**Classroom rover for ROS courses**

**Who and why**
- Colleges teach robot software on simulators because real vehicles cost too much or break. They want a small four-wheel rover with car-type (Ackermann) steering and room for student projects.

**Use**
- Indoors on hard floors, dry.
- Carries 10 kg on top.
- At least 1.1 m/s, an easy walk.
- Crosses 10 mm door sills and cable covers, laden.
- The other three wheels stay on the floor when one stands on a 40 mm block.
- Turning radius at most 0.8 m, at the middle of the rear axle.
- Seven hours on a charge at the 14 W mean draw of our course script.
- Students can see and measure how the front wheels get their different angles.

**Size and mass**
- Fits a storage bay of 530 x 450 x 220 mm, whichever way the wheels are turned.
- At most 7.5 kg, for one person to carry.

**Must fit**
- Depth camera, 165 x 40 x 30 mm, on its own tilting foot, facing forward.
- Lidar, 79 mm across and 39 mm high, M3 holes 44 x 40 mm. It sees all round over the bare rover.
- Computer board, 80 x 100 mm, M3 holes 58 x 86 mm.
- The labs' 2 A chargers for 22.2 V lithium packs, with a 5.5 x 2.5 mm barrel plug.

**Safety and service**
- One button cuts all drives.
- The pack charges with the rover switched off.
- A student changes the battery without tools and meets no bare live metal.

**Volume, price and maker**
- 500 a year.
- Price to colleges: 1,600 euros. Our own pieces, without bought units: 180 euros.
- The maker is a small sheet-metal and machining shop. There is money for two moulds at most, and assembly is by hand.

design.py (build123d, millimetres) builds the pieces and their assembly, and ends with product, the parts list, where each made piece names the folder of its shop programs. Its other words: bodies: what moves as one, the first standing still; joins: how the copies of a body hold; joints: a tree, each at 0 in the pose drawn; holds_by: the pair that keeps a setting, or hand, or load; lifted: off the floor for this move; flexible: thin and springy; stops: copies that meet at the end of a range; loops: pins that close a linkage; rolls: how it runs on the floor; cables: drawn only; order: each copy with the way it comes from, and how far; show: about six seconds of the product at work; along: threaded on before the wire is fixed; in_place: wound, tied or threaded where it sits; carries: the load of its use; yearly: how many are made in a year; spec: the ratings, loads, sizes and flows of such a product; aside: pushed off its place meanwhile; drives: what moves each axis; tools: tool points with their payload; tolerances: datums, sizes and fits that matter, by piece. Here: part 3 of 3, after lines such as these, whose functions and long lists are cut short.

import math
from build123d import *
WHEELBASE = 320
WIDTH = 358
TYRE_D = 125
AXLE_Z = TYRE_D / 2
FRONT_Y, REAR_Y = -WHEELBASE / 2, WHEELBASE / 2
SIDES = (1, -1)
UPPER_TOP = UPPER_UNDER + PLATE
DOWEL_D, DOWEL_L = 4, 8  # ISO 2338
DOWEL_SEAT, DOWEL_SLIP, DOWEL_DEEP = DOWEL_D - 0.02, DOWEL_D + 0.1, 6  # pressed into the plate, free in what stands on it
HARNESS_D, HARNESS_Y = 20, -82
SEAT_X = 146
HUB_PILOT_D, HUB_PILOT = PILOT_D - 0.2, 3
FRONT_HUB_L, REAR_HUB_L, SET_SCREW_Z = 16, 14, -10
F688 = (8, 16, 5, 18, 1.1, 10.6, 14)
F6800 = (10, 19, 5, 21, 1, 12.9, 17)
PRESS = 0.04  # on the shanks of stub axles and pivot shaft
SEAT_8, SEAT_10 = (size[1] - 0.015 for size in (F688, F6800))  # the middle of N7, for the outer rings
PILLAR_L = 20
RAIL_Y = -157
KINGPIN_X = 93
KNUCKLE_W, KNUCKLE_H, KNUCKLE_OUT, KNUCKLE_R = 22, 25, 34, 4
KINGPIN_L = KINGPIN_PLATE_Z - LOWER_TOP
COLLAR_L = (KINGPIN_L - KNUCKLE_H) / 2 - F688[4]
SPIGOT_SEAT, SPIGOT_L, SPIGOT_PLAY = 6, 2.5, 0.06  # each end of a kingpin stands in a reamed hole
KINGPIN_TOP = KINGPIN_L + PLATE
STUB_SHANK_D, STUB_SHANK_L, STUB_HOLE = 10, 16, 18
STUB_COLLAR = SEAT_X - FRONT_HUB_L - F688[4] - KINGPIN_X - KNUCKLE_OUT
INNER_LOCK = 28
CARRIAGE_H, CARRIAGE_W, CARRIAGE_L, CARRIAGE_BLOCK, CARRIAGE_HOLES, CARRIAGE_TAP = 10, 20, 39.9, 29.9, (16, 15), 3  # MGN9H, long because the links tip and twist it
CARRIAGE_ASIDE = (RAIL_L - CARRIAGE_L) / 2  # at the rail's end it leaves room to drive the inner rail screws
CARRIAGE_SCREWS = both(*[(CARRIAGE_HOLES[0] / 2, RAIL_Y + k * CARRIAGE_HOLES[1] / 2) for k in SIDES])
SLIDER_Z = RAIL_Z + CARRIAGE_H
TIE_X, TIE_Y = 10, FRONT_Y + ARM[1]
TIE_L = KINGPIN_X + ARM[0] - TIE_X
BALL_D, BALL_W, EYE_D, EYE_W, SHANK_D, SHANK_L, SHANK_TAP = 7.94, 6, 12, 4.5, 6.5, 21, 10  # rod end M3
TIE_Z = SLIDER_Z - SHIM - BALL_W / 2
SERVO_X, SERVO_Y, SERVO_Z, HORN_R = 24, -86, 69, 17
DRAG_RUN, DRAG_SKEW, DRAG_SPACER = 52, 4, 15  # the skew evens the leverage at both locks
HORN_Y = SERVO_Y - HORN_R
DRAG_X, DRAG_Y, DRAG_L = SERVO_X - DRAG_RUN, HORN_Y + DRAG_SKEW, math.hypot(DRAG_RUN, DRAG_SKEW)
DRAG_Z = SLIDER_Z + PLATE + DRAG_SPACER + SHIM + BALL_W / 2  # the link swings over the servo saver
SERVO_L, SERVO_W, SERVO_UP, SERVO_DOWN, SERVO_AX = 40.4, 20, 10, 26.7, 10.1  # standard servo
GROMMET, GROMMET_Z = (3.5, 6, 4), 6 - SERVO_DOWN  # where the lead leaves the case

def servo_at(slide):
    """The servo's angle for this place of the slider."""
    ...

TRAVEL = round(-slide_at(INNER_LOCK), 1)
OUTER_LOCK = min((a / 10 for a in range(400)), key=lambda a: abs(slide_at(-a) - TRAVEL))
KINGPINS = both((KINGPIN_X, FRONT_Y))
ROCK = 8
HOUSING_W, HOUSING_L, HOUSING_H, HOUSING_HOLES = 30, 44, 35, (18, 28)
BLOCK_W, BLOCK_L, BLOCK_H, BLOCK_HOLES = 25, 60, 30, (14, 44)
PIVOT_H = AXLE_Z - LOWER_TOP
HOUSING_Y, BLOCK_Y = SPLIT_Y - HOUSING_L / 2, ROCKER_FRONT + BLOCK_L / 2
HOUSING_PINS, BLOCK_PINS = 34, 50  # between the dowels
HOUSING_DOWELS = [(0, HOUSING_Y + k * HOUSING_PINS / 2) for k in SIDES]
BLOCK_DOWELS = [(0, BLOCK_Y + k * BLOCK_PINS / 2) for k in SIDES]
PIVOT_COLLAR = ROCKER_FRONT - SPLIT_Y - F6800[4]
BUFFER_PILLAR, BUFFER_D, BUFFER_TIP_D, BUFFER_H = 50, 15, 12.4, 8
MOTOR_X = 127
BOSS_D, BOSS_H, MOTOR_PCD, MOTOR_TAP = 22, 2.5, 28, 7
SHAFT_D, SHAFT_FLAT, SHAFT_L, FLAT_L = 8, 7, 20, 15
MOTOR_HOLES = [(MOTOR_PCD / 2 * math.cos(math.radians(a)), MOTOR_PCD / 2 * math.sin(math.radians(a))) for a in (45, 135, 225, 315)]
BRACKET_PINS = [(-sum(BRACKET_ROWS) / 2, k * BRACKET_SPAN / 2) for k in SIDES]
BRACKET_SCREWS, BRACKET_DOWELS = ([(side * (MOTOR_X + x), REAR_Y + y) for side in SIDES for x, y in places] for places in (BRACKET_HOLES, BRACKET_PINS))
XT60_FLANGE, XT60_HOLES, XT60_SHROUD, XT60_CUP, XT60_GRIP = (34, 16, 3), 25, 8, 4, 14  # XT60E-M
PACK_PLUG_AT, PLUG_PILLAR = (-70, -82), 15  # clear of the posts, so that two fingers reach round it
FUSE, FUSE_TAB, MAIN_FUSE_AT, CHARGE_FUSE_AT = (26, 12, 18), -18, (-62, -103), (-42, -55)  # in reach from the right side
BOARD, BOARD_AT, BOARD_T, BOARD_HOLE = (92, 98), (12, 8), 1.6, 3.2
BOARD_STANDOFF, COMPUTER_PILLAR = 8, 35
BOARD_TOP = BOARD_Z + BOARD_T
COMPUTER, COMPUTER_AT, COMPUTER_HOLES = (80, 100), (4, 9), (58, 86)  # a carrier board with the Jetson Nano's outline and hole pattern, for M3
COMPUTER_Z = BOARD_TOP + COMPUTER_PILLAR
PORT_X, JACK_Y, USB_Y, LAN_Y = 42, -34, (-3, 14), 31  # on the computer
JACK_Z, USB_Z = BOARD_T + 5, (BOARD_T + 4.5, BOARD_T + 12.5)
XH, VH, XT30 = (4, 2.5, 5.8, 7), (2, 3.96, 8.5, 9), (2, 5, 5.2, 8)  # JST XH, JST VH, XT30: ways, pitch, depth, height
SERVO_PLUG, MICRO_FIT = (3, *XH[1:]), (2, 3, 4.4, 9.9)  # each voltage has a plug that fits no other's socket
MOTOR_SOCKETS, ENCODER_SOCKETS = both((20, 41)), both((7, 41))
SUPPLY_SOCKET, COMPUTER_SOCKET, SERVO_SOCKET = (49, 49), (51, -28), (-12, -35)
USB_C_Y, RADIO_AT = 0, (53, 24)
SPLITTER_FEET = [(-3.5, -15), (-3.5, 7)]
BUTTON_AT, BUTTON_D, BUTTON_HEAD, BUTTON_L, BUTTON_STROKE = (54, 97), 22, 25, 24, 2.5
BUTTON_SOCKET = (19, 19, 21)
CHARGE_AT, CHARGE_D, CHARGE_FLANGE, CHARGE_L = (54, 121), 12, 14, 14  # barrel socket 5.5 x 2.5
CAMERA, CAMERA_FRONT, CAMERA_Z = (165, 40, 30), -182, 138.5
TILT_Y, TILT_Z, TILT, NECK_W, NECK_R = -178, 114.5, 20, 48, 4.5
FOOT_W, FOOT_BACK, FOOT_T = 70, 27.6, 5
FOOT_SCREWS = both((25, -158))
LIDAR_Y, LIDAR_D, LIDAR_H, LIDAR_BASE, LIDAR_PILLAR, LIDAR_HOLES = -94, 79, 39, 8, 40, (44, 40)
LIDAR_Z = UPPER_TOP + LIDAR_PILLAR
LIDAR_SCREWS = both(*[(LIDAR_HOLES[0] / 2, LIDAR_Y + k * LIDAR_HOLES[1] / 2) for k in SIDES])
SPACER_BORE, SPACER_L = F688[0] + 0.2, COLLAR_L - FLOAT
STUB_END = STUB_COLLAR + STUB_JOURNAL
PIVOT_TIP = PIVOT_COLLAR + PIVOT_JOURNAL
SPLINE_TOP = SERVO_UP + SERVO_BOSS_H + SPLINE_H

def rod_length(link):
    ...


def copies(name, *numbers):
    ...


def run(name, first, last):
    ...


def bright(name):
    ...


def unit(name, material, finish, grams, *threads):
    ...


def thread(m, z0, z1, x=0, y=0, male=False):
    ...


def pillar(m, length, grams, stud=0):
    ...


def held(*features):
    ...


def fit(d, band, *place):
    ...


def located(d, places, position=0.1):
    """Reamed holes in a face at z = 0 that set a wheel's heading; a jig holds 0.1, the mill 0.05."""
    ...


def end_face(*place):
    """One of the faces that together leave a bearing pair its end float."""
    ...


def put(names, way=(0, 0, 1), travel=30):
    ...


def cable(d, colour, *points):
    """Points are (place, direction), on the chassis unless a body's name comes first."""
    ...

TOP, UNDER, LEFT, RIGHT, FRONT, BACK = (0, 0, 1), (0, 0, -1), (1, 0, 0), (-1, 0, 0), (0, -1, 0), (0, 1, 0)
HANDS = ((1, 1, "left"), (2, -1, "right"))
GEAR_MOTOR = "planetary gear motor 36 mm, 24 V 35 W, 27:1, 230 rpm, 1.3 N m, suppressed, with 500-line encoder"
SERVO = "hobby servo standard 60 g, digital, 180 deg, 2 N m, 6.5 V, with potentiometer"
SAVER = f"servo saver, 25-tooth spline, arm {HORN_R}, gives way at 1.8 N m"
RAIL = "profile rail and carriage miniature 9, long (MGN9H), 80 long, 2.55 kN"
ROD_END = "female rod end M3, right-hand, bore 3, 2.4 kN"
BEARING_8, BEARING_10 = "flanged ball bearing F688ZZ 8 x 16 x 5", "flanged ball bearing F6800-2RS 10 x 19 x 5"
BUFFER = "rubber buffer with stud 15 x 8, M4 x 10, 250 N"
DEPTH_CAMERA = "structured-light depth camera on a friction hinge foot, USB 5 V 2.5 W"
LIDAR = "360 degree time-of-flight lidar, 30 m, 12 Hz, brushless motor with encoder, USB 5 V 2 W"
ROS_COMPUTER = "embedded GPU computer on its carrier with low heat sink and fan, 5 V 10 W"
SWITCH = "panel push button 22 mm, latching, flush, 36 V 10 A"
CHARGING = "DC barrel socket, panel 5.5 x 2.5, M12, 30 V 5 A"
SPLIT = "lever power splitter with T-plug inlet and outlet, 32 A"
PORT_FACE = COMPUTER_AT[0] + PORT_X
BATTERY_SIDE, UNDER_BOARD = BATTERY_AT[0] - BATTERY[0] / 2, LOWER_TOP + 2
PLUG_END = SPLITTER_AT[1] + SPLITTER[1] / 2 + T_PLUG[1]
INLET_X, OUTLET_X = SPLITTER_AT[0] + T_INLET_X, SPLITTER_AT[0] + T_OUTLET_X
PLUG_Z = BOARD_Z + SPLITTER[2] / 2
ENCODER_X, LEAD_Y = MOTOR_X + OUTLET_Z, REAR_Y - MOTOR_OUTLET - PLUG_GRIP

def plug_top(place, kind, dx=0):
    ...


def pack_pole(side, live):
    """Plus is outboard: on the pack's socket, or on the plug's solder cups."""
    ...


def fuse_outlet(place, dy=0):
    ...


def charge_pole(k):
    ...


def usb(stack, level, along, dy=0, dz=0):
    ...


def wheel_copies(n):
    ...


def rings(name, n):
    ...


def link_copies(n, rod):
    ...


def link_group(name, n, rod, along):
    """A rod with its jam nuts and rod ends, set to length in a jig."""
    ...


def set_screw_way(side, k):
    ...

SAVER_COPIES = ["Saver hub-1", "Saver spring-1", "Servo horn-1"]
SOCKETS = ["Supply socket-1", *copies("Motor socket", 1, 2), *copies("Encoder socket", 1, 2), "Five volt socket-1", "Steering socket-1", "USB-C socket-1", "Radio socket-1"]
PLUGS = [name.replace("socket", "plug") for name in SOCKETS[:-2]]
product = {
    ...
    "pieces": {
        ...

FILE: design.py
        "Link screw": bright("ISO4762 M3x16"),
        "Arm screw": bright("ISO4762 M3x20"),
        "Drag screw": bright("ISO4762 M3x30"),
        "Motor screw with thread lock": bright("ISO7380 M3x8"),
        "Set screw with thread lock": {"bought": "ISO4026 M4x6"},
        **{name: {"bought": "ISO10511 M3"} for name in ("Link nut", "Servo nut", "Deck nut", "Tray nut", "Foot nut")},
        **{name: {"bought": "ISO10511 M4"} for name in ("Angle nut", "Bracket nut")},
        "Jam nut": {"bought": "ISO4032 M3"},
        "Dowel": {"bought": f"ISO2338 {DOWEL_D}x{DOWEL_L}"},
        "Tray stud": {"bought": "STUD M3x10"},
        "Post washer": {"bought": "ISO7089 M6"},
        **{name: {"bought": "ISO7089 M3"} for name in ("Servo washer", "Carriage washer")},
        **{name: unit("thick washer DIN 7349 M4, 12 x 1.6", "zinc steel", "zinc steel", 1.2) for name in ("Axle washer", "Kingpin washer")},
        "Pivot washer": unit("large washer ISO7093 M5, 15 x 1", "zinc steel", "zinc steel", 1.2),
        "Ball shim": unit("shim ring 3 x 6 x 1, steel, DIN 988", "steel", "steel", 0.2),
        "Drag spacer": unit(f"round spacer 3.2 x 10 x {DRAG_SPACER}, aluminium", "aluminium", "aluminium", 2.9),
        "Tie rod": {"bought": f"ROD M3x{rod_length(TIE_L)}"},
        "Drag rod": {"bought": f"ROD M3x{rod_length(DRAG_L)}"},
        # The pillars' studs get thread lock too
        "Lower pillar": pillar(4, PILLAR_L, 5.4),
        "Upper pillar": pillar(4, PILLAR_L, 7.2, 8),
        "Buffer pillar": pillar(4, BUFFER_PILLAR, 15.5),
        "Standoff": pillar(3, BOARD_STANDOFF, 1.8, 6),
        "Plug pillar": pillar(3, PLUG_PILLAR, 2.6),
        "Computer pillar": pillar(3, COMPUTER_PILLAR, 7),
        "Lidar pillar": pillar(3, LIDAR_PILLAR, 8.7, 6),

        **{f"{name} bearing outer ring": unit(BEARING_8, "bearing steel", "steel", 3.1) for name in ("Kingpin", "Hub")},
        **{f"{name} bearing inner ring": unit(BEARING_8, "bearing steel", "steel", 1.2) for name in ("Kingpin", "Hub")},
        "Pivot bearing outer ring": unit(BEARING_10, "bearing steel", "steel", 4.2),
        "Pivot bearing inner ring": unit(BEARING_10, "bearing steel", "steel", 1.8),
        "Steering rail": unit(RAIL, "bearing steel", "ground steel", 30),
        "Steering carriage": unit(RAIL, "bearing steel", "ground steel", 26, *[thread(3, CARRIAGE_H, CARRIAGE_H - CARRIAGE_TAP, x, y - RAIL_Y) for x, y in CARRIAGE_SCREWS]),
        "Rod end": unit(ROD_END, "zinc steel", "zinc steel", 4.5, thread(3, -SHANK_L, SHANK_TAP - SHANK_L)),
        "Rod end ball": unit(ROD_END, "bearing steel", "chrome", 1.5),
        "Servo case": unit(SERVO, "pa6, glass-filled", "black plastic", 58),
        "Servo output": unit(SERVO, "steel", "steel", 1.6, thread(3, SPLINE_TOP, SPLINE_TOP - 6)),
        # The saver yields only to an overload, below the servo's stall; it is drawn as one rigid unit
        "Saver hub": unit(SAVER, "aluminium", "aluminium", 3),
        "Saver spring": unit(SAVER, "spring steel", "blackened steel", 3.7),
        "Servo horn": unit(SAVER, "aluminium", "aluminium", 2.2),
        "Motor gearbox": unit(GEAR_MOTOR, "steel", "black paint", 152, *[thread(3, 0, -MOTOR_TAP, x, y) for x, y in MOTOR_HOLES]),
        "Drive motor": unit(GEAR_MOTOR, "steel", "black paint", 235),
        "Motor shaft": unit(GEAR_MOTOR, "steel C45", "steel", 11),
        "Buffer stud": unit(BUFFER, "zinc steel", "zinc steel", 2.5, thread(4, 0, 10, male=True)),
        "Rubber buffer": unit(BUFFER, "rubber", "black rubber", 1.2),

        "Depth camera": unit(DEPTH_CAMERA, "ABS", "#2c2e31 plastic", 265),
        "Camera lens": unit(DEPTH_CAMERA, "glass", "#6b7078 plastic", 0.6),
        "Camera foot": unit(DEPTH_CAMERA, "zinc", "#1d1e20 paint", 43, *[thread(3, UPPER_TOP - TILT_Z, UPPER_TOP - TILT_Z + FOOT_T, x, y - TILT_Y) for x, y in FOOT_SCREWS]),
        "Camera hinge leaf": unit(DEPTH_CAMERA, "steel", "nickel", 1.7),
        "Lidar base": unit(LIDAR, "aluminium", "#16171a paint", 115, *[thread(3, 0, LIDAR_BASE - 1, x, y - LIDAR_Y) for x, y in LIDAR_SCREWS]),
        "Lidar rotor": unit(LIDAR, "PC", "black plastic", 28),
        "Lidar range head": unit(LIDAR, "PC", "black plastic", 30),
        "Lidar window": unit(LIDAR, "PC", "#16171a plastic", 27),
        "Battery": unit("lithium-ion battery pack 6S 22.2 V 5 Ah with protection board and thermistor, one lead for load and charge", "lithium cells in PVC sleeve", "#23252b plastic", 720),
        "Battery strap": {**unit("hook-and-loop strap 16 x 400", "fabric", "black fabric", 6), "flexible": True},
        "Fuse holder": unit("blade fuse holder with 10 A 32 V fuse", "PA6", "black plastic", 12),
        "Charging fuse holder": unit("blade fuse holder with 3 A 32 V fuse", "PA6", "black plastic", 12),
        "Computer": unit(ROS_COMPUTER, "FR4", "#1f6b3c plastic", 80),
        "Computer heat sink": unit(ROS_COMPUTER, "aluminium", "black paint", 23),
        "Computer fan": unit(ROS_COMPUTER, "PBT", "black plastic", 6),
        "Computer USB ports": unit(ROS_COMPUTER, "steel", "nickel", 5),
        "Computer network port": unit(ROS_COMPUTER, "steel", "nickel", 5),
        "Computer jack": unit(ROS_COMPUTER, "PBT", "black plastic", 1.5),
        "Radio module": unit("Bluetooth serial module 3.3 V", "FR4", "#3c63b0 plastic", 4),
        "Radio socket": unit("pin socket 1 x 6, 2.54", "PBT", "black plastic", 0.5),
        "Supply socket": unit("XT30 board socket 15 A", "PA6", "black plastic", 1),
        "Supply plug": unit("XT30 plug 15 A", "PA6", "black plastic", 1),
        "Motor socket": unit("JST VH header 2-way 10 A", "PA6", "white plastic", 0.8),
        "Motor plug": unit("JST VH plug 2-way 10 A", "PA6", "white plastic", 0.8),
        "Five volt socket": unit("Micro-Fit 3.0 header, single row, 2-way 8.5 A", "PA6", "black plastic", 0.6),
        "Five volt plug": unit("Micro-Fit 3.0 plug, single row, 2-way 8.5 A", "PA6", "black plastic", 0.6),
        "Encoder socket": unit("JST XH header 4-way 3 A", "PA6", "white plastic", 0.5),
        "Encoder plug": unit("JST XH plug 4-way 3 A", "PA6", "white plastic", 0.5),
        "Steering socket": unit("JST XH header 3-way 3 A", "PA6", "white plastic", 0.4),
        "Steering plug": unit("JST XH plug 3-way 3 A", "PA6", "white plastic", 0.4),
        "USB-C socket": unit("USB-C receptacle", "steel", "nickel", 0.8),
        "USB-C plug": unit("USB-C plug, angled, moulded on its cable", "PVC", "black plastic", 3),
        "USB plug": unit("USB-A plug, moulded on its cable", "PVC", "black plastic", 6),
        "Barrel plug": unit("DC barrel plug 5.5 x 2.1, angled, 5 A", "PVC", "black plastic", 4),
        "Power splitter": unit(SPLIT, "PA6", "#f0731e plastic", 22, *[thread(3, 0, 7, x, y) for x, y in SPLITTER_FEET]),
        "Splitter lever": unit(SPLIT, "PA6", "#d62828 plastic", 0.3),
        "T plug": unit("T plug 2-pole 30 A", "PA6", "#b3202a plastic", 3),
        "T socket": unit("T socket 2-pole 30 A", "PA6", "#b3202a plastic", 3),
        "Battery plug": unit("XT60E-M panel plug, male, shrouded, 2-pole 30 A", "PA6", "#e6b417 plastic", 6),
        "Battery socket": unit("XT60 socket, female, 2-pole 30 A, on the pack's lead", "PA6", "#e6b417 plastic", 4),
        "Thermal pad": unit("soft thermal gap pad 60 x 20 x 9, 3 W/mK, insulating, tacky", "silicone", "grey rubber", 26),
        "Motor lead plug": unit("Micro-Fit 3.0 plug 6-way 5 A", "PA6", "black plastic", 1),
        "Charging lead plug": unit("keyed receptacle housing 2-way for a 2.8 and a 4.8 mm blade, 6 A", "PA6", "black plastic", 0.8),
        "Power switch": unit(SWITCH, "stainless steel 304", "stainless steel", 27, thread(BUTTON_D, 0, -16, male=True)),
        "Power button": unit(SWITCH, "stainless steel 304", "stainless steel", 5),
        "Switch nut": unit(SWITCH + ": nut", "brass", "nickel", 5, thread(BUTTON_D, 0, -3)),
        "Switch socket": unit("wiring socket for a 22 mm push button, 10 A", "PA6", "#e0641a plastic", 7),
        "Charging socket": unit(CHARGING, "brass", "black plastic", 4, thread(CHARGE_D, 0, -CHARGE_L, male=True)),
        "Charging cap": unit("rubber dust cap with tether for a DC barrel socket", "rubber", "black rubber", 0.6),
        "Cable bush": {**unit("nylon snap bush for a 20 mm hole, 3 mm panel", "PA6", "black plastic", 0.7), "flexible": True},
        "Charging nut": unit("panel nut M12 x 1", "brass", "nickel", 1.5, thread(CHARGE_D, 0, -3)),
    },
    "bodies": {
        "chassis": ["Lower deck-1"],
        "rocker": ["Rocker plate-1", "Rocker block-1", "Pivot shaft-1", "Pivot washer-1", "Pivot screw with thread lock-1", *run("Rocker screw with thread lock", 1, 6),
                   *run("Dowel", 3, 8), *run("Bracket screw", 1, 8), *run("Bracket nut", 1, 8), *run("Motor screw with thread lock", 1, 8),
                   *[copy for name in ("Pivot bearing inner ring", "Buffer pillar", "Buffer stud", "Rubber buffer", "Motor bracket", "Motor gearbox", "Drive motor", "Motor lead plug") for copy in copies(name, 1, 2)]],
        **{f"{hand} rear wheel": [f"Motor shaft-{n}", f"Rear hub-{n}", *run("Set screw with thread lock", 2 * n - 1, 2 * n), *wheel_copies(n + 2)] for n, _, hand in HANDS},
        **{f"{hand} knuckle": [*[f"{name}-{n}" for name in ("Knuckle", "Stub axle", "Axle washer", "Axle screw with thread lock", "Ball shim", "Arm screw", "Link nut")], f"Rod end ball-{2 * n}",
                               *run("Kingpin bearing outer ring", 2 * n - 1, 2 * n), *run("Hub bearing inner ring", 2 * n - 1, 2 * n)] for n, _, hand in HANDS},
        **{f"{hand} front wheel": [f"Front hub-{n}", *run("Hub bearing outer ring", 2 * n - 1, 2 * n), *wheel_copies(n)] for n, _, hand in HANDS},
        **{f"{hand} tie rod": link_copies(n, f"Tie rod-{n}") for n, _, hand in HANDS},
        "slider": ["Steering carriage-1", "Slider plate-1", *run("Carriage washer", 1, 4), *run("Carriage screw with thread lock", 1, 4), *copies("Rod end ball", 1, 3, 6), *run("Ball shim", 3, 5),
                   *run("Link screw", 1, 2), "Drag spacer-1", "Drag screw-1", *run("Link nut", 3, 5)],
        "drag link": link_copies(3, "Drag rod-1"),
        "horn": ["Servo output-1", *SAVER_COPIES, "Horn screw with thread lock-1", "Rod end ball-5", "Ball shim-6", "Link screw-3", "Link nut-6"],
        "camera": ["Depth camera-1", *run("Camera lens", 1, 3)],
        "lidar rotor": ["Lidar rotor-1", "Lidar range head-1"],
        "button": ["Power button-1"],
    },
    "joins": [
        *[[f"Tyre-{n}", f"Rim-{n}", "glue"] for n in range(1, 5)],
        *[[f"Stub axle-{n}", f"Knuckle-{n}", "press"] for n in (1, 2)],
        *[[f"{name} bearing outer ring-{n}", f"{seat}-{(n + 1) // 2}", "press"] for name, seat in (("Kingpin", "Knuckle"), ("Hub", "Front hub")) for n in range(1, 5)],
        *[[f"Pivot bearing outer ring-{n}", "Pivot housing-1", "press"] for n in (1, 2)],
        ["Pivot shaft-1", "Rocker block-1", "press"],
        *[[f"Dowel-{n}", "Lower deck-1" if n < 3 else "Rocker plate-1", "press"] for n in range(1, 9)],
        *[[stud, "Battery tray-1", "press"] for stud in run("Tray stud", 1, 4)],
        *[[pad, "Battery tray-1", "glue"] for pad in run("Battery pad", 1, 4)], ["Thermal pad-1", "Lower deck-1", "glue"],  # all stick by their own tacky face
        *[["Battery strap-1", other, "tie"] for other in ("Battery-1", "Battery tray-1")],  # closed by hook and loop
        *[[socket, "Control board-1", "solder"] for socket in SOCKETS],
        ["Charging cap-1", "Charging socket-1", "press"],
        ["Cable bush-1", "Upper deck-1", "snap"],
        # Plugs are held by their sprung contacts and latches, and come off by hand
        *[[plug, socket, "press"] for plug, socket in zip([*PLUGS, "USB-C plug-1", "Radio module-1"], SOCKETS)],
        *[[f"USB plug-{n}", f"Computer USB ports-{stack}", "press"] for n, stack in ((1, 1), (2, 1), (3, 2))],
        *[[plug, "Power splitter-1", "press"] for plug in ("T plug-1", "T socket-1")],
        *[[f"Motor lead plug-{n}", f"Drive motor-{n}", "press"] for n in (1, 2)],
        ["Battery plug-1", "Battery socket-1", "press"],
        ["Barrel plug-1", "Computer jack-1", "press"],
        ["Switch socket-1", "Power switch-1", "press"],
        ["Charging lead plug-1", "Charging socket-1", "press"],
    ],

    "joints": [
        {"name": "rocker", "type": "hinge", "on": "chassis", "moves": "rocker", "at": [0, HOUSING_Y, AXLE_Z], "axis": BACK, "range": [-ROCK, ROCK], "holds_by": "load", "lifted": True},  # it stays on the ground, and one rear wheel climbs or drops
        *[{"name": f"{hand} drive", "type": "hinge", "on": "rocker", "moves": f"{hand} rear wheel", "at": [side * MOTOR_X, REAR_Y, AXLE_Z], "axis": LEFT} for _, side, hand in HANDS],
        {"name": "steering", "type": "hinge", "on": "chassis", "moves": "horn", "at": [SERVO_X, SERVO_Y, SERVO_Z + SERVO_UP], "axis": TOP, "range": [servo_at(-TRAVEL), servo_at(TRAVEL)]},  # to the slider's stops; the controller is to be set 2 degrees short of them
        {"name": "drag link", "type": "hinge", "on": "horn", "moves": "drag link", "at": [SERVO_X, HORN_Y, DRAG_Z], "axis": TOP},  # all six rod ends are ball joints that work in one plane
        {"name": "slider", "type": "slide", "on": "chassis", "moves": "slider", "at": [0, RAIL_Y, SLIDER_Z], "axis": LEFT, "range": [-TRAVEL, TRAVEL]},
        *[{"name": f"{hand} tie rod", "type": "hinge", "on": "slider", "moves": f"{hand} tie rod", "at": [side * TIE_X, TIE_Y, TIE_Z], "axis": TOP} for _, side, hand in HANDS],
        *[{"name": f"{hand} kingpin", "type": "hinge", "on": "chassis", "moves": f"{hand} knuckle", "at": [side * KINGPIN_X, FRONT_Y, AXLE_Z], "axis": TOP,
           "range": sorted([side * INNER_LOCK, -side * OUTER_LOCK])} for _, side, hand in HANDS],
        *[{"name": f"{hand} front wheel", "type": "hinge", "on": f"{hand} knuckle", "moves": f"{hand} front wheel", "at": [side * SEAT_X, FRONT_Y, AXLE_Z], "axis": LEFT} for _, side, hand in HANDS],
        {"name": "camera tilt", "type": "hinge", "on": "chassis", "moves": "camera", "at": [0, TILT_Y, TILT_Z], "axis": LEFT, "range": [-TILT, TILT], "holds_by": ["Camera foot-1", "Depth camera-1"]},  # the bought foot's friction hinge
        {"name": "lidar", "type": "hinge", "on": "chassis", "moves": "lidar rotor", "at": [0, LIDAR_Y, LIDAR_Z + LIDAR_BASE], "axis": TOP},
        {"name": "power button", "type": "slide", "on": "chassis", "moves": "button", "at": [*BUTTON_AT, UPPER_TOP], "axis": UNDER, "range": [0, BUTTON_STROKE], "holds_by": ["Power switch-1", "Power button-1"]},  # the bought switch's own latch
    ],
    "loops": [
        {"between": ["drag link", "slider"], "at": [DRAG_X, DRAG_Y, DRAG_Z], "axis": TOP},
        *[{"between": [f"{hand} tie rod", f"{hand} knuckle"], "at": [side * (TIE_X + TIE_L), TIE_Y, TIE_Z], "axis": TOP} for _, side, hand in HANDS],
    ],
    "stops": [
        *[{"joint": "rocker", "at": -side * ROCK, "between": [f"Rubber buffer-{n}", "Upper deck-1"]} for n, side, _ in HANDS],
        *[{"joint": "slider", "at": side * TRAVEL, "between": ["Slider plate-1", f"Upper pillar-{n + 2}"]} for n, side, _ in HANDS],
    ],
    "drives": [
        *[{"joint": f"{hand} drive", "by": [f"Motor gearbox-{n}", f"Motor shaft-{n}"], "rated": 1.3, "peak": 2.1, "speed": 1192} for n, _, hand in HANDS],
        {"joint": "steering", "by": ["Servo case-1", "Servo output-1"], "rated": 0.65, "peak": 1.96, "speed": 428},  # peak is the stall torque, rated a third of it
        {"joint": "lidar", "by": ["Lidar base-1", "Lidar rotor-1"], "rated": 0.005, "peak": 0.01, "speed": 4320},  # torques estimated; the motor turns the lidar's own range head
    ],
    "tools": [{"on": "Upper deck-1", "at": [0, 55, UPPER_TOP], "payload_kg": 10}],
    "carries": [{"on": ["Upper deck-1"], "newtons": 98}],
    "rolls": {"along": FRONT, "wheels": [["left front wheel", "Tyre-1"], ["right front wheel", "Tyre-2"], ["left drive", "Tyre-3"], ["right drive", "Tyre-4"]]},
    # Supply rails and what hangs on them
    #   22.2 V (25.2 full), 8.7 A at most: battery, its female XT60, 10 A blade fuse, power switch, splitter, XT30 to the control board; the switch cuts every drive
    #     left and right motor: a DRV8874 bridge of 6 A each, limited to 3.5 A, which gives 2.1 N m, by a twin lead with a VH plug
    #     charging socket, 2 A: from the main fuse through a 3 A fuse of its own, so that the pack charges with the rover off
    #   6.5 V, 3 A: step-down converter on the control board; steering servo, with its pulse, by the flat three-wire lead
    #   5 V, 5 A: step-down converter on the control board; computer and its fan by a twin lead with a Micro-Fit plug, and from its USB ports camera, lidar and serial port
    #   3.3 V, 0.3 A: regulator on the control board; controller, inertial sensor, CAN, radio, and both encoders by four-core leads to its timers
    #   The CAN socket, a JST PH, is left free for the user's own controller
    "cables": [
        # the pack's own leads, outside the post
        cable(2.4, "red", ((BATTERY_SIDE, -24, 90), RIGHT), ((-95, -34, 90), FRONT), ((-95, -68, 90), FRONT), ((-84, -81, 91), (1, -0.15, 0)), (pack_pole(1, True), UNDER)),
        cable(2.4, "black", ((BATTERY_SIDE, -24, 95), RIGHT), ((-95, -34, 95), FRONT), ((-95, -68, 95), FRONT), ((-80, -81, 96), (1, -0.15, 0)), (pack_pole(-1, True), UNDER)),
        # the loom lies open on the lower deck, under the control board: plug to main fuse, main fuse to switch, minus to the splitter
        cable(2.4, "red", (pack_pole(1, False), UNDER), ((-73, -91, UNDER_BOARD), FRONT), ((-73, MAIN_FUSE_AT[1] + FUSE[1] / 2, UNDER_BOARD), FRONT)),
        cable(2.4, "red", (fuse_outlet(MAIN_FUSE_AT, -3), LEFT), ((-28, -92, UNDER_BOARD), (0.5, 1, 0)), ((-2, -46, UNDER_BOARD), (1, 1, 0)), ((36, -8, UNDER_BOARD), (1, 1, 0)),
              ((44, 12, UNDER_BOARD), BACK), ((44, 57, UNDER_BOARD), BACK), ((34, 78, 60), (-0.4, 0.7, 1)), ((BUTTON_AT[0] - BUTTON_SOCKET[0] / 2, 93, 74), LEFT)),
        cable(2.4, "black", (pack_pole(-1, False), UNDER), ((-60, -75, UNDER_BOARD), (1, 1, 0)), ((-30, -65, UNDER_BOARD), (1, 0.3, 0)), ((-6, -45, UNDER_BOARD), (1, 1, 0)),
              ((33, -6, UNDER_BOARD), (1, 1, 0)), ((41, 13, UNDER_BOARD), BACK), ((41, 70, UNDER_BOARD), BACK), ((47, 84, UNDER_BOARD), (1, 1, 0)), ((62, 91, 48), (1, 0, 0.3)),
              ((INLET_X, PLUG_END, PLUG_Z - 3), FRONT)),
        cable(2.4, "red", ((BUTTON_AT[0] + BUTTON_SOCKET[0] / 2, 96, 68), LEFT), ((INLET_X - 4, 87, 63), (0.3, -1, -0.5)), ((INLET_X, PLUG_END, PLUG_Z + 3), FRONT)),
        # splitter to the control board
        cable(2.4, "red", ((OUTLET_X, PLUG_END, PLUG_Z + 3), BACK), ((67, 82, 68), (-0.2, 0, 1)), ((58, 64, 78), (-0.45, -1, 0)), (plug_top(SUPPLY_SOCKET, XT30, 2.5), UNDER)),
        cable(2.4, "black", ((OUTLET_X, PLUG_END, PLUG_Z - 3), BACK), ((60, 83, 56), (-1, 0, 0.5)), ((50, 69, 70), (-0.3, -1, 0.6)), ((47, 57, 72), (-0.1, -1, -0.1)), (plug_top(SUPPLY_SOCKET, XT30, -2.5), UNDER)),
        # main fuse to charging fuse, and on to the charging socket
        cable(2.4, "red", (fuse_outlet(MAIN_FUSE_AT, 3), LEFT), ((-40, -89, 45), BACK), ((-46, -74, 48), (-0.5, 1, 0)), ((CHARGE_FUSE_AT[0] - 8, CHARGE_FUSE_AT[1] - FUSE[1] / 2, 48), BACK)),
        cable(1.8, "red", (fuse_outlet(CHARGE_FUSE_AT), LEFT), ((-10, -44, UNDER_BOARD), (1, 1, 0)), ((30, -4, UNDER_BOARD), (1, 1, 0)), ((38, 14, UNDER_BOARD), BACK),
              ((38, 84, UNDER_BOARD), BACK), ((46, 112, 58), (0.3, 0.7, 1)), (charge_pole(0), TOP)),
        cable(1.8, "black", (charge_pole(1), UNDER), ((68, 112, 60), (0.6, -1, -0.4)), ((77, 88, 55), FRONT), ((INLET_X - 2, PLUG_END, PLUG_Z - 1), FRONT)),
        # motors, encoders and servo
        *[cable(3.5, "black", (plug_top(MOTOR_SOCKETS[n - 1], VH), TOP), ((side * 19, 54, 76), BACK), ((side * 21, 80, 70), (0, 1, -0.4)), ((side * 24, 104, 56), BACK),
                ("rocker", (side * ENCODER_X, LEAD_Y, AXLE_Z - 2.5), BACK)) for n, side, _ in HANDS],
        *[cable(3, "grey", (plug_top(ENCODER_SOCKETS[n - 1], XH), TOP), ((side * 10, 56, 80.5), (side * 0.2, 1, 0)), ((side * 18, 84, 80), (side * 0.3, 1, -0.2)), ((side * 24, 108, 68), (0, 1, -0.3)),
                ("rocker", (side * ENCODER_X, LEAD_Y, AXLE_Z + 2.5), BACK)) for n, side, _ in HANDS],
        cable(1.3, "red", ((SERVO_X - SERVO_AX - GROMMET[0], SERVO_Y, SERVO_Z + GROMMET_Z), RIGHT), ((-6, -74, 52), (-0.4, 1, 0.4)), ((-11, -44, 70), (-0.1, 1, 0.2)),
              (plug_top(SERVO_SOCKET, SERVO_PLUG), UNDER)),
        # the computer's supply and its serial port, each with a loop to spare
        cable(3.5, "black", (plug_top(COMPUTER_SOCKET, MICRO_FIT), TOP), ((45, -38, 76), (-0.6, -1, 0)), ((38, -53, 75), FRONT), ((45.5, -65, 83.5), (0.65, 0, 0.75)), ((53, -53, 92), BACK),
              ((PORT_FACE + 7, COMPUTER_AT[1] + JACK_Y - 4, COMPUTER_Z + JACK_Z), BACK)),
        cable(3.5, "black", ((BOARD_AT[0] + BOARD[0] / 2 + 5, USB_C_Y - 6, BOARD_TOP + 1.6), FRONT), ((63, -19, 64), TOP), ((61, -8, 75), (-0.3, 1, 0)), (usb(0, 0, 11, dy=-3, dz=-3.5), TOP)),
        # camera and lidar, through the bush
        cable(3.5, "black", ("camera", (0, CAMERA_FRONT + CAMERA[1] + 6, CAMERA_Z), BACK), ((0, -112, 143), BACK), ((3, HARNESS_Y - 1, 126), UNDER), ((3, HARNESS_Y - 1, 106), UNDER),
              ((8, -71, 94), (0.7, 1, 0)), ((32, -58, 98), (1, 0.5, 0.2)), ((54, -28, 101), BACK), (usb(0, 1, 8, dy=-7), BACK)),
        cable(3.5, "black", ((0, LIDAR_Y + LIDAR_D / 2 + 3, LIDAR_Z + LIDAR_BASE / 2 + 0.5), BACK), ((0, -18, 135), UNDER), ((-1, -44, 117), (0, -1, -0.1)), ((-3, -68, 121), FRONT),
              ((-3, HARNESS_Y + 2, 108), UNDER), ((-3, HARNESS_Y + 2, 98), UNDER), ((8, -73, 86), (1, 0.35, 0)), ((50, -70, 94), (1, 0.5, 0.3)), ((62, -42, 98), (0.1, 1, 0)), ((73, 8, 100), BACK),
              (usb(1, 1, 14), RIGHT)),
    ],
    "order": [
        {"put": ["Lower deck-1"]}, put(run("Dowel", 1, 2)),
        {"group": "support", "steps": [{"put": ["Cross support-1"]}, put(run("Angle bracket", 1, 2), FRONT), put(run("Support screw with thread lock", 1, 2), FRONT)]},
        put("@support"), put(run("Angle screw", 1, 2), UNDER), put(run("Angle nut", 1, 2)),
        put(run("Lower pillar", 1, 4)), put(run("Frame screw with thread lock", 1, 4), UNDER),
        put("Rail plate-1"),
        put(["Steering rail-1", "Steering carriage-1"]), put(run("Rail screw with thread lock", 1, 2)),
        {**put(run("Rail screw with thread lock", 3, 3)), "aside": {"Steering carriage-1": [-CARRIAGE_ASIDE, 0, 0]}}, {**put(run("Rail screw with thread lock", 4, 4)), "aside": {"Steering carriage-1": [CARRIAGE_ASIDE, 0, 0]}},
        put(run("Upper pillar", 1, 4)),
        put(run("Kingpin", 1, 2)), put(run("Kingpin washer", 1, 2), UNDER), put(run("Frame screw with thread lock", 5, 6), UNDER),
        *[step for n, side, hand in HANDS for step in (
            {"group": f"{hand} knuckle", "steps": [{"put": [f"Knuckle-{n}"]}, put(rings("Kingpin", 2 * n - 1)), put(rings("Kingpin", 2 * n), UNDER), put(f"Stub axle-{n}", (side, 0, 0))]},
            put(f"@{hand} knuckle", TOP, 50), put(f"Kingpin spacer-{n}"), put(f"Ball shim-{n}"))],
        {"group": "servo", "steps": [
            {"put": ["Servo bracket-1"]}, put(["Servo case-1", "Servo output-1"], UNDER, 50), put(run("Servo screw", 1, 4)),
            *[{"put": run(name, 2 * n - 1, 2 * n), "path": [[0, 0, -8], [side * 15, 0, 0]]} for name in ("Servo washer", "Servo nut") for n, side, _ in HANDS],
            put(SAVER_COPIES), put("Horn screw with thread lock-1")]},
        put("@servo", TOP, 60), put(run("Deck screw", 1, 4), UNDER), put(run("Deck nut", 1, 4), TOP, 6), put("Ball shim-6"),
        *[link_group(f"{hand} tie rod", n, f"Tie rod-{n}", (side, 0, 0)) for n, side, hand in HANDS], link_group("drag link", 3, "Drag rod-1", (-DRAG_RUN / DRAG_L, DRAG_SKEW / DRAG_L, 0)),
        {"group": "linkage", "steps": [
            {"put": ["Slider plate-1"]}, put(run("Link screw", 1, 2)), put(run("Ball shim", 3, 4), UNDER), put("@left tie rod", UNDER), put("@right tie rod", UNDER), put(run("Link nut", 3, 4), UNDER),
            put("Drag spacer-1"), put("Ball shim-5"), put("@drag link"), put("Drag screw-1", TOP, 35), put("Link nut-5", UNDER)]},
        put("@linkage", TOP, 45), put(run("Carriage washer", 1, 4)), put(run("Carriage screw with thread lock", 1, 4)), put(run("Arm screw", 1, 2)), put(run("Link nut", 1, 2), UNDER, 8),
        put("Link screw-3"), put("Link nut-6", UNDER, 8),
        put("Kingpin plate-1"), put(run("Kingpin washer", 3, 4)), put(run("Frame screw with thread lock", 7, 12)),

        {"group": "pivot", "steps": [{"put": ["Pivot housing-1"]}, put(rings("Pivot", 1), BACK), put(rings("Pivot", 2), FRONT)]},
        put("@pivot"), put(run("Housing screw with thread lock", 1, 4), UNDER),
        {"group": "rocker", "steps": [
            {"put": ["Rocker plate-1"]}, put(run("Dowel", 3, 8)), {"group": "block", "steps": [{"put": ["Rocker block-1"]}, put("Pivot shaft-1", FRONT, 40)]},
            put("@block"), put(run("Buffer pillar", 1, 2)), put(run("Rocker screw with thread lock", 1, 6), UNDER),
            *[step for n, side, hand in HANDS for step in (
                {"group": f"{hand} motor", "steps": [
                    {"put": [f"Motor gearbox-{n}", f"Drive motor-{n}", f"Motor shaft-{n}"]}, put(f"Motor bracket-{n}", (side, 0, 0), 60),
                    put(run("Motor screw with thread lock", 4 * n - 3, 4 * n), (side, 0, 0)), put(f"Rear hub-{n}", (side, 0, 0)),
                    *[put(f"Set screw with thread lock-{2 * n - 1 + k}", set_screw_way(side, k), 12) for k in (0, 1)]]},
                put(f"@{hand} motor", TOP, 70))],
            put(run("Bracket screw", 1, 8), UNDER), put(run("Bracket nut", 1, 8), TOP, 16), *[put([f"Buffer stud-{n}", f"Rubber buffer-{n}"]) for n in (1, 2)]]},
        put("@rocker", BACK, 70), put("Pivot washer-1", FRONT, 10), put("Pivot screw with thread lock-1", FRONT, 15),

        put(run("Standoff", 1, 4)), put(run("Standoff screw with thread lock", 1, 4), UNDER), put("Thermal pad-1"),
        {"group": "tray", "steps": [{"put": ["Battery tray-1"]}, put(run("Tray stud", 1, 4)), put(run("Battery pad", 1, 2)), put("Battery pad-3", FRONT), put("Battery pad-4", BACK)]},
        put("@tray"), put(run("Tray nut", 1, 4), UNDER),
        {"group": "splitter", "steps": [{"put": ["Power splitter-1", *run("Splitter lever", 1, 3)]}, put(run("Standoff", 5, 6), UNDER)]},
        put("@splitter"), put(run("Standoff screw with thread lock", 5, 6), UNDER),
        # The ready-made loom is laid on the open deck; its two plugs for the upper deck wait behind the board
        put(run("Plug pillar", 1, 2)), put(run("Plug screw with thread lock", 1, 2), UNDER), put("Battery plug-1"), put(run("Plug screw with thread lock", 3, 4)),
        put(["Fuse holder-1", "Charging fuse holder-1"]), put(run("Deck screw", 5, 6), UNDER), put(run("Deck nut", 5, 6)), put(["T socket-1", "T plug-1"], BACK, 10),
        {"group": "board", "steps": [{"put": ["Control board-1"]}, put(SOCKETS)]},
        {**put("@board"), "path": [[0, 0, 6.2], [0, -6, 0], [0, 0, 50]]}, put(run("Computer pillar", 1, 4)), put([*PLUGS, "Radio module-1"], TOP, 12), put("USB-C plug-1", LEFT, 10),
        put(run("Motor lead plug", 1, 2), FRONT, 10),
        put(["Computer-1", "Computer heat sink-1", "Computer fan-1", *run("Computer USB ports", 1, 2), "Computer network port-1", "Computer jack-1"]), put(run("Computer screw with thread lock", 1, 4)),
        put(["USB plug-2", "Barrel plug-1"], LEFT, 15),
        put(run("Post", 1, 6), TOP, 70), put(run("Post washer", 1, 6), UNDER), put(run("Post screw with thread lock", 1, 6), UNDER),

        {"group": "lidar", "steps": [{"put": ["Lidar base-1", "Lidar rotor-1", "Lidar range head-1", "Lidar window-1"]}, put(run("Lidar pillar", 1, 4), UNDER)]},
        {"group": "top", "steps": [
            {"put": ["Upper deck-1"]}, put("Cable bush-1"), put(["Power switch-1", "Power button-1"], TOP, 40), put("Switch nut-1", UNDER),
            put("Charging socket-1"), put("Charging nut-1", UNDER), put("Charging cap-1"),
            put(["Camera foot-1", *run("Camera hinge leaf", 1, 2), "Depth camera-1", *run("Camera lens", 1, 3)]), put(run("Foot screw", 1, 2), TOP, 50), put(run("Foot nut", 1, 2), UNDER),
            put("@lidar"), put(run("Sensor screw with thread lock", 1, 6), UNDER)]},
        put("@top", TOP, 60), put(run("Post washer", 7, 12), TOP, 6), put(run("Post screw with thread lock", 7, 12)),
        # Four plugs join the upper deck to the rest, from the open left side and rear; they come off before it is lifted
        put(copies("USB plug", 1, 3), LEFT, 15), {"put": ["Switch socket-1"], "path": [[0, 0, -8], [0, -26, 0], [0, 0, 7], [60, 0, 0]]},
        {"put": ["Charging lead plug-1"], "path": [[0, 0, -7], [15, 0, 0], [0, 0, 7], [0, 90, 0]]},

        *[step for n, side, hand in HANDS for step in (
            {"group": f"{hand} hub", "steps": [{"put": [f"Front hub-{n}"]}, put(rings("Hub", 2 * n - 1), (side, 0, 0)), put(rings("Hub", 2 * n), (-side, 0, 0))]},
            put(f"@{hand} hub", (side, 0, 0), 40), put(f"Axle washer-{n}", (side, 0, 0)), put(f"Axle screw with thread lock-{n}", (side, 0, 0)))],
        *[step for n, side in enumerate(SIDES * 2, 1) for step in (
            {"group": f"wheel {n}", "steps": [{"put": [f"Rim-{n}"]}, put(f"Tyre-{n}", (-side, 0, 0), 40)]},
            put(f"@wheel {n}", (side, 0, 0), 40), put(wheel_copies(n)[2:], (side, 0, 0), 45))],

        # The battery goes in last, and is changed, straight from the right side; the strap, which stays in the tray's slots, is closed over it
        put("Battery-1", RIGHT, 60), {"put": ["Battery strap-1"], "in_place": "tied"}, {"put": ["Battery socket-1"], "path": [[0, 0, XT60_SHROUD + 1], [-30, 0, 0]]},
    ],
    "show": [
        {"move": {"roll": 300, "lidar": 1080}, "seconds": 1.5, "steady": True},
        {"move": {"steering": servo_at(-TRAVEL), "roll": 380, "lidar": 1800}, "seconds": 1},
        {"move": {"steering": servo_at(TRAVEL), "roll": 460, "lidar": 2520}, "seconds": 1.2},
        {"move": {"steering": 0, "camera tilt": 12, "rocker": ROCK / 2, "lidar": 3240}, "seconds": 0.8},
        {"move": {"rocker": -ROCK / 2, "lidar": 3600}, "seconds": 0.6},
        {"move": {"roll": 0, "camera tilt": 0, "rocker": 0, "lidar": 4320}, "seconds": 1.3},
    ],
    "tolerances": {
        "Lower deck": held(*located(DOWEL_SEAT, HOUSING_DOWELS), *located(SPIGOT_SEAT, KINGPINS)),
        "Kingpin plate": held(*located(F688[0], KINGPINS)),
        "Rocker plate": held(*located(DOWEL_SEAT, BLOCK_DOWELS + BRACKET_DOWELS)),
        "Motor bracket": held(*located(DOWEL_SLIP, BRACKET_PINS)),
        "Knuckle": held(fit(SEAT_8, "JS7", 0, 0, 8), fit(STUB_SHANK_D, "H7", KNUCKLE_OUT - 8, 0, 0), *[end_face(20, 0, k * KNUCKLE_H / 2) for k in SIDES]),
        "Kingpin": held(fit(F688[0], "h6", 0, 0, KINGPIN_L / 2), end_face(5, 0, COLLAR_L), end_face(3, 0, KINGPIN_TOP)),
        "Kingpin spacer": held(end_face(5, 0, 0), end_face(5, 0, SPACER_L)),
        "Stub axle": held(fit(STUB_SHANK_D + PRESS, "h6", 0, 0, -8), fit(F688[0], "h6", 0, 0, 10), end_face(5, 0, STUB_COLLAR), end_face(3.3, 0, STUB_END)),
        "Front hub": held(fit(SEAT_8, "JS7", 0, 0, -8), end_face(8.7, 0, HUB_PILOT), end_face(9.5, 0, -FRONT_HUB_L)),
        "Rear hub": held(fit(SHAFT_D, "H7", 0, 0, -3)),
        "Pivot housing": held(fit(SEAT_10, "JS7", 0, 0, PIVOT_H), *[end_face(0, k * HOUSING_L / 2, 5) for k in SIDES], *located(DOWEL_SLIP, [(0, k * HOUSING_PINS / 2) for k in SIDES], 0.05)),
        "Pivot shaft": held(fit(F6800[0] + PRESS, "h6", 0, 0, -8), fit(F6800[0], "h6", 0, 0, 10), end_face(6, 0, PIVOT_COLLAR), end_face(3.6, 0, PIVOT_TIP)),
        "Rocker block": held(fit(F6800[0], "H7", 0, 10 - BLOCK_L / 2, PIVOT_H), *located(DOWEL_SLIP, [(0, k * BLOCK_PINS / 2) for k in SIDES], 0.05)),
    },
    "spec": {"size": [WIDTH, WHEELBASE + TYRE_D, None], "grams": 5920, "volts": 22.2, "watts": 14, "run_hours": 7},  # watts is the mean draw
}
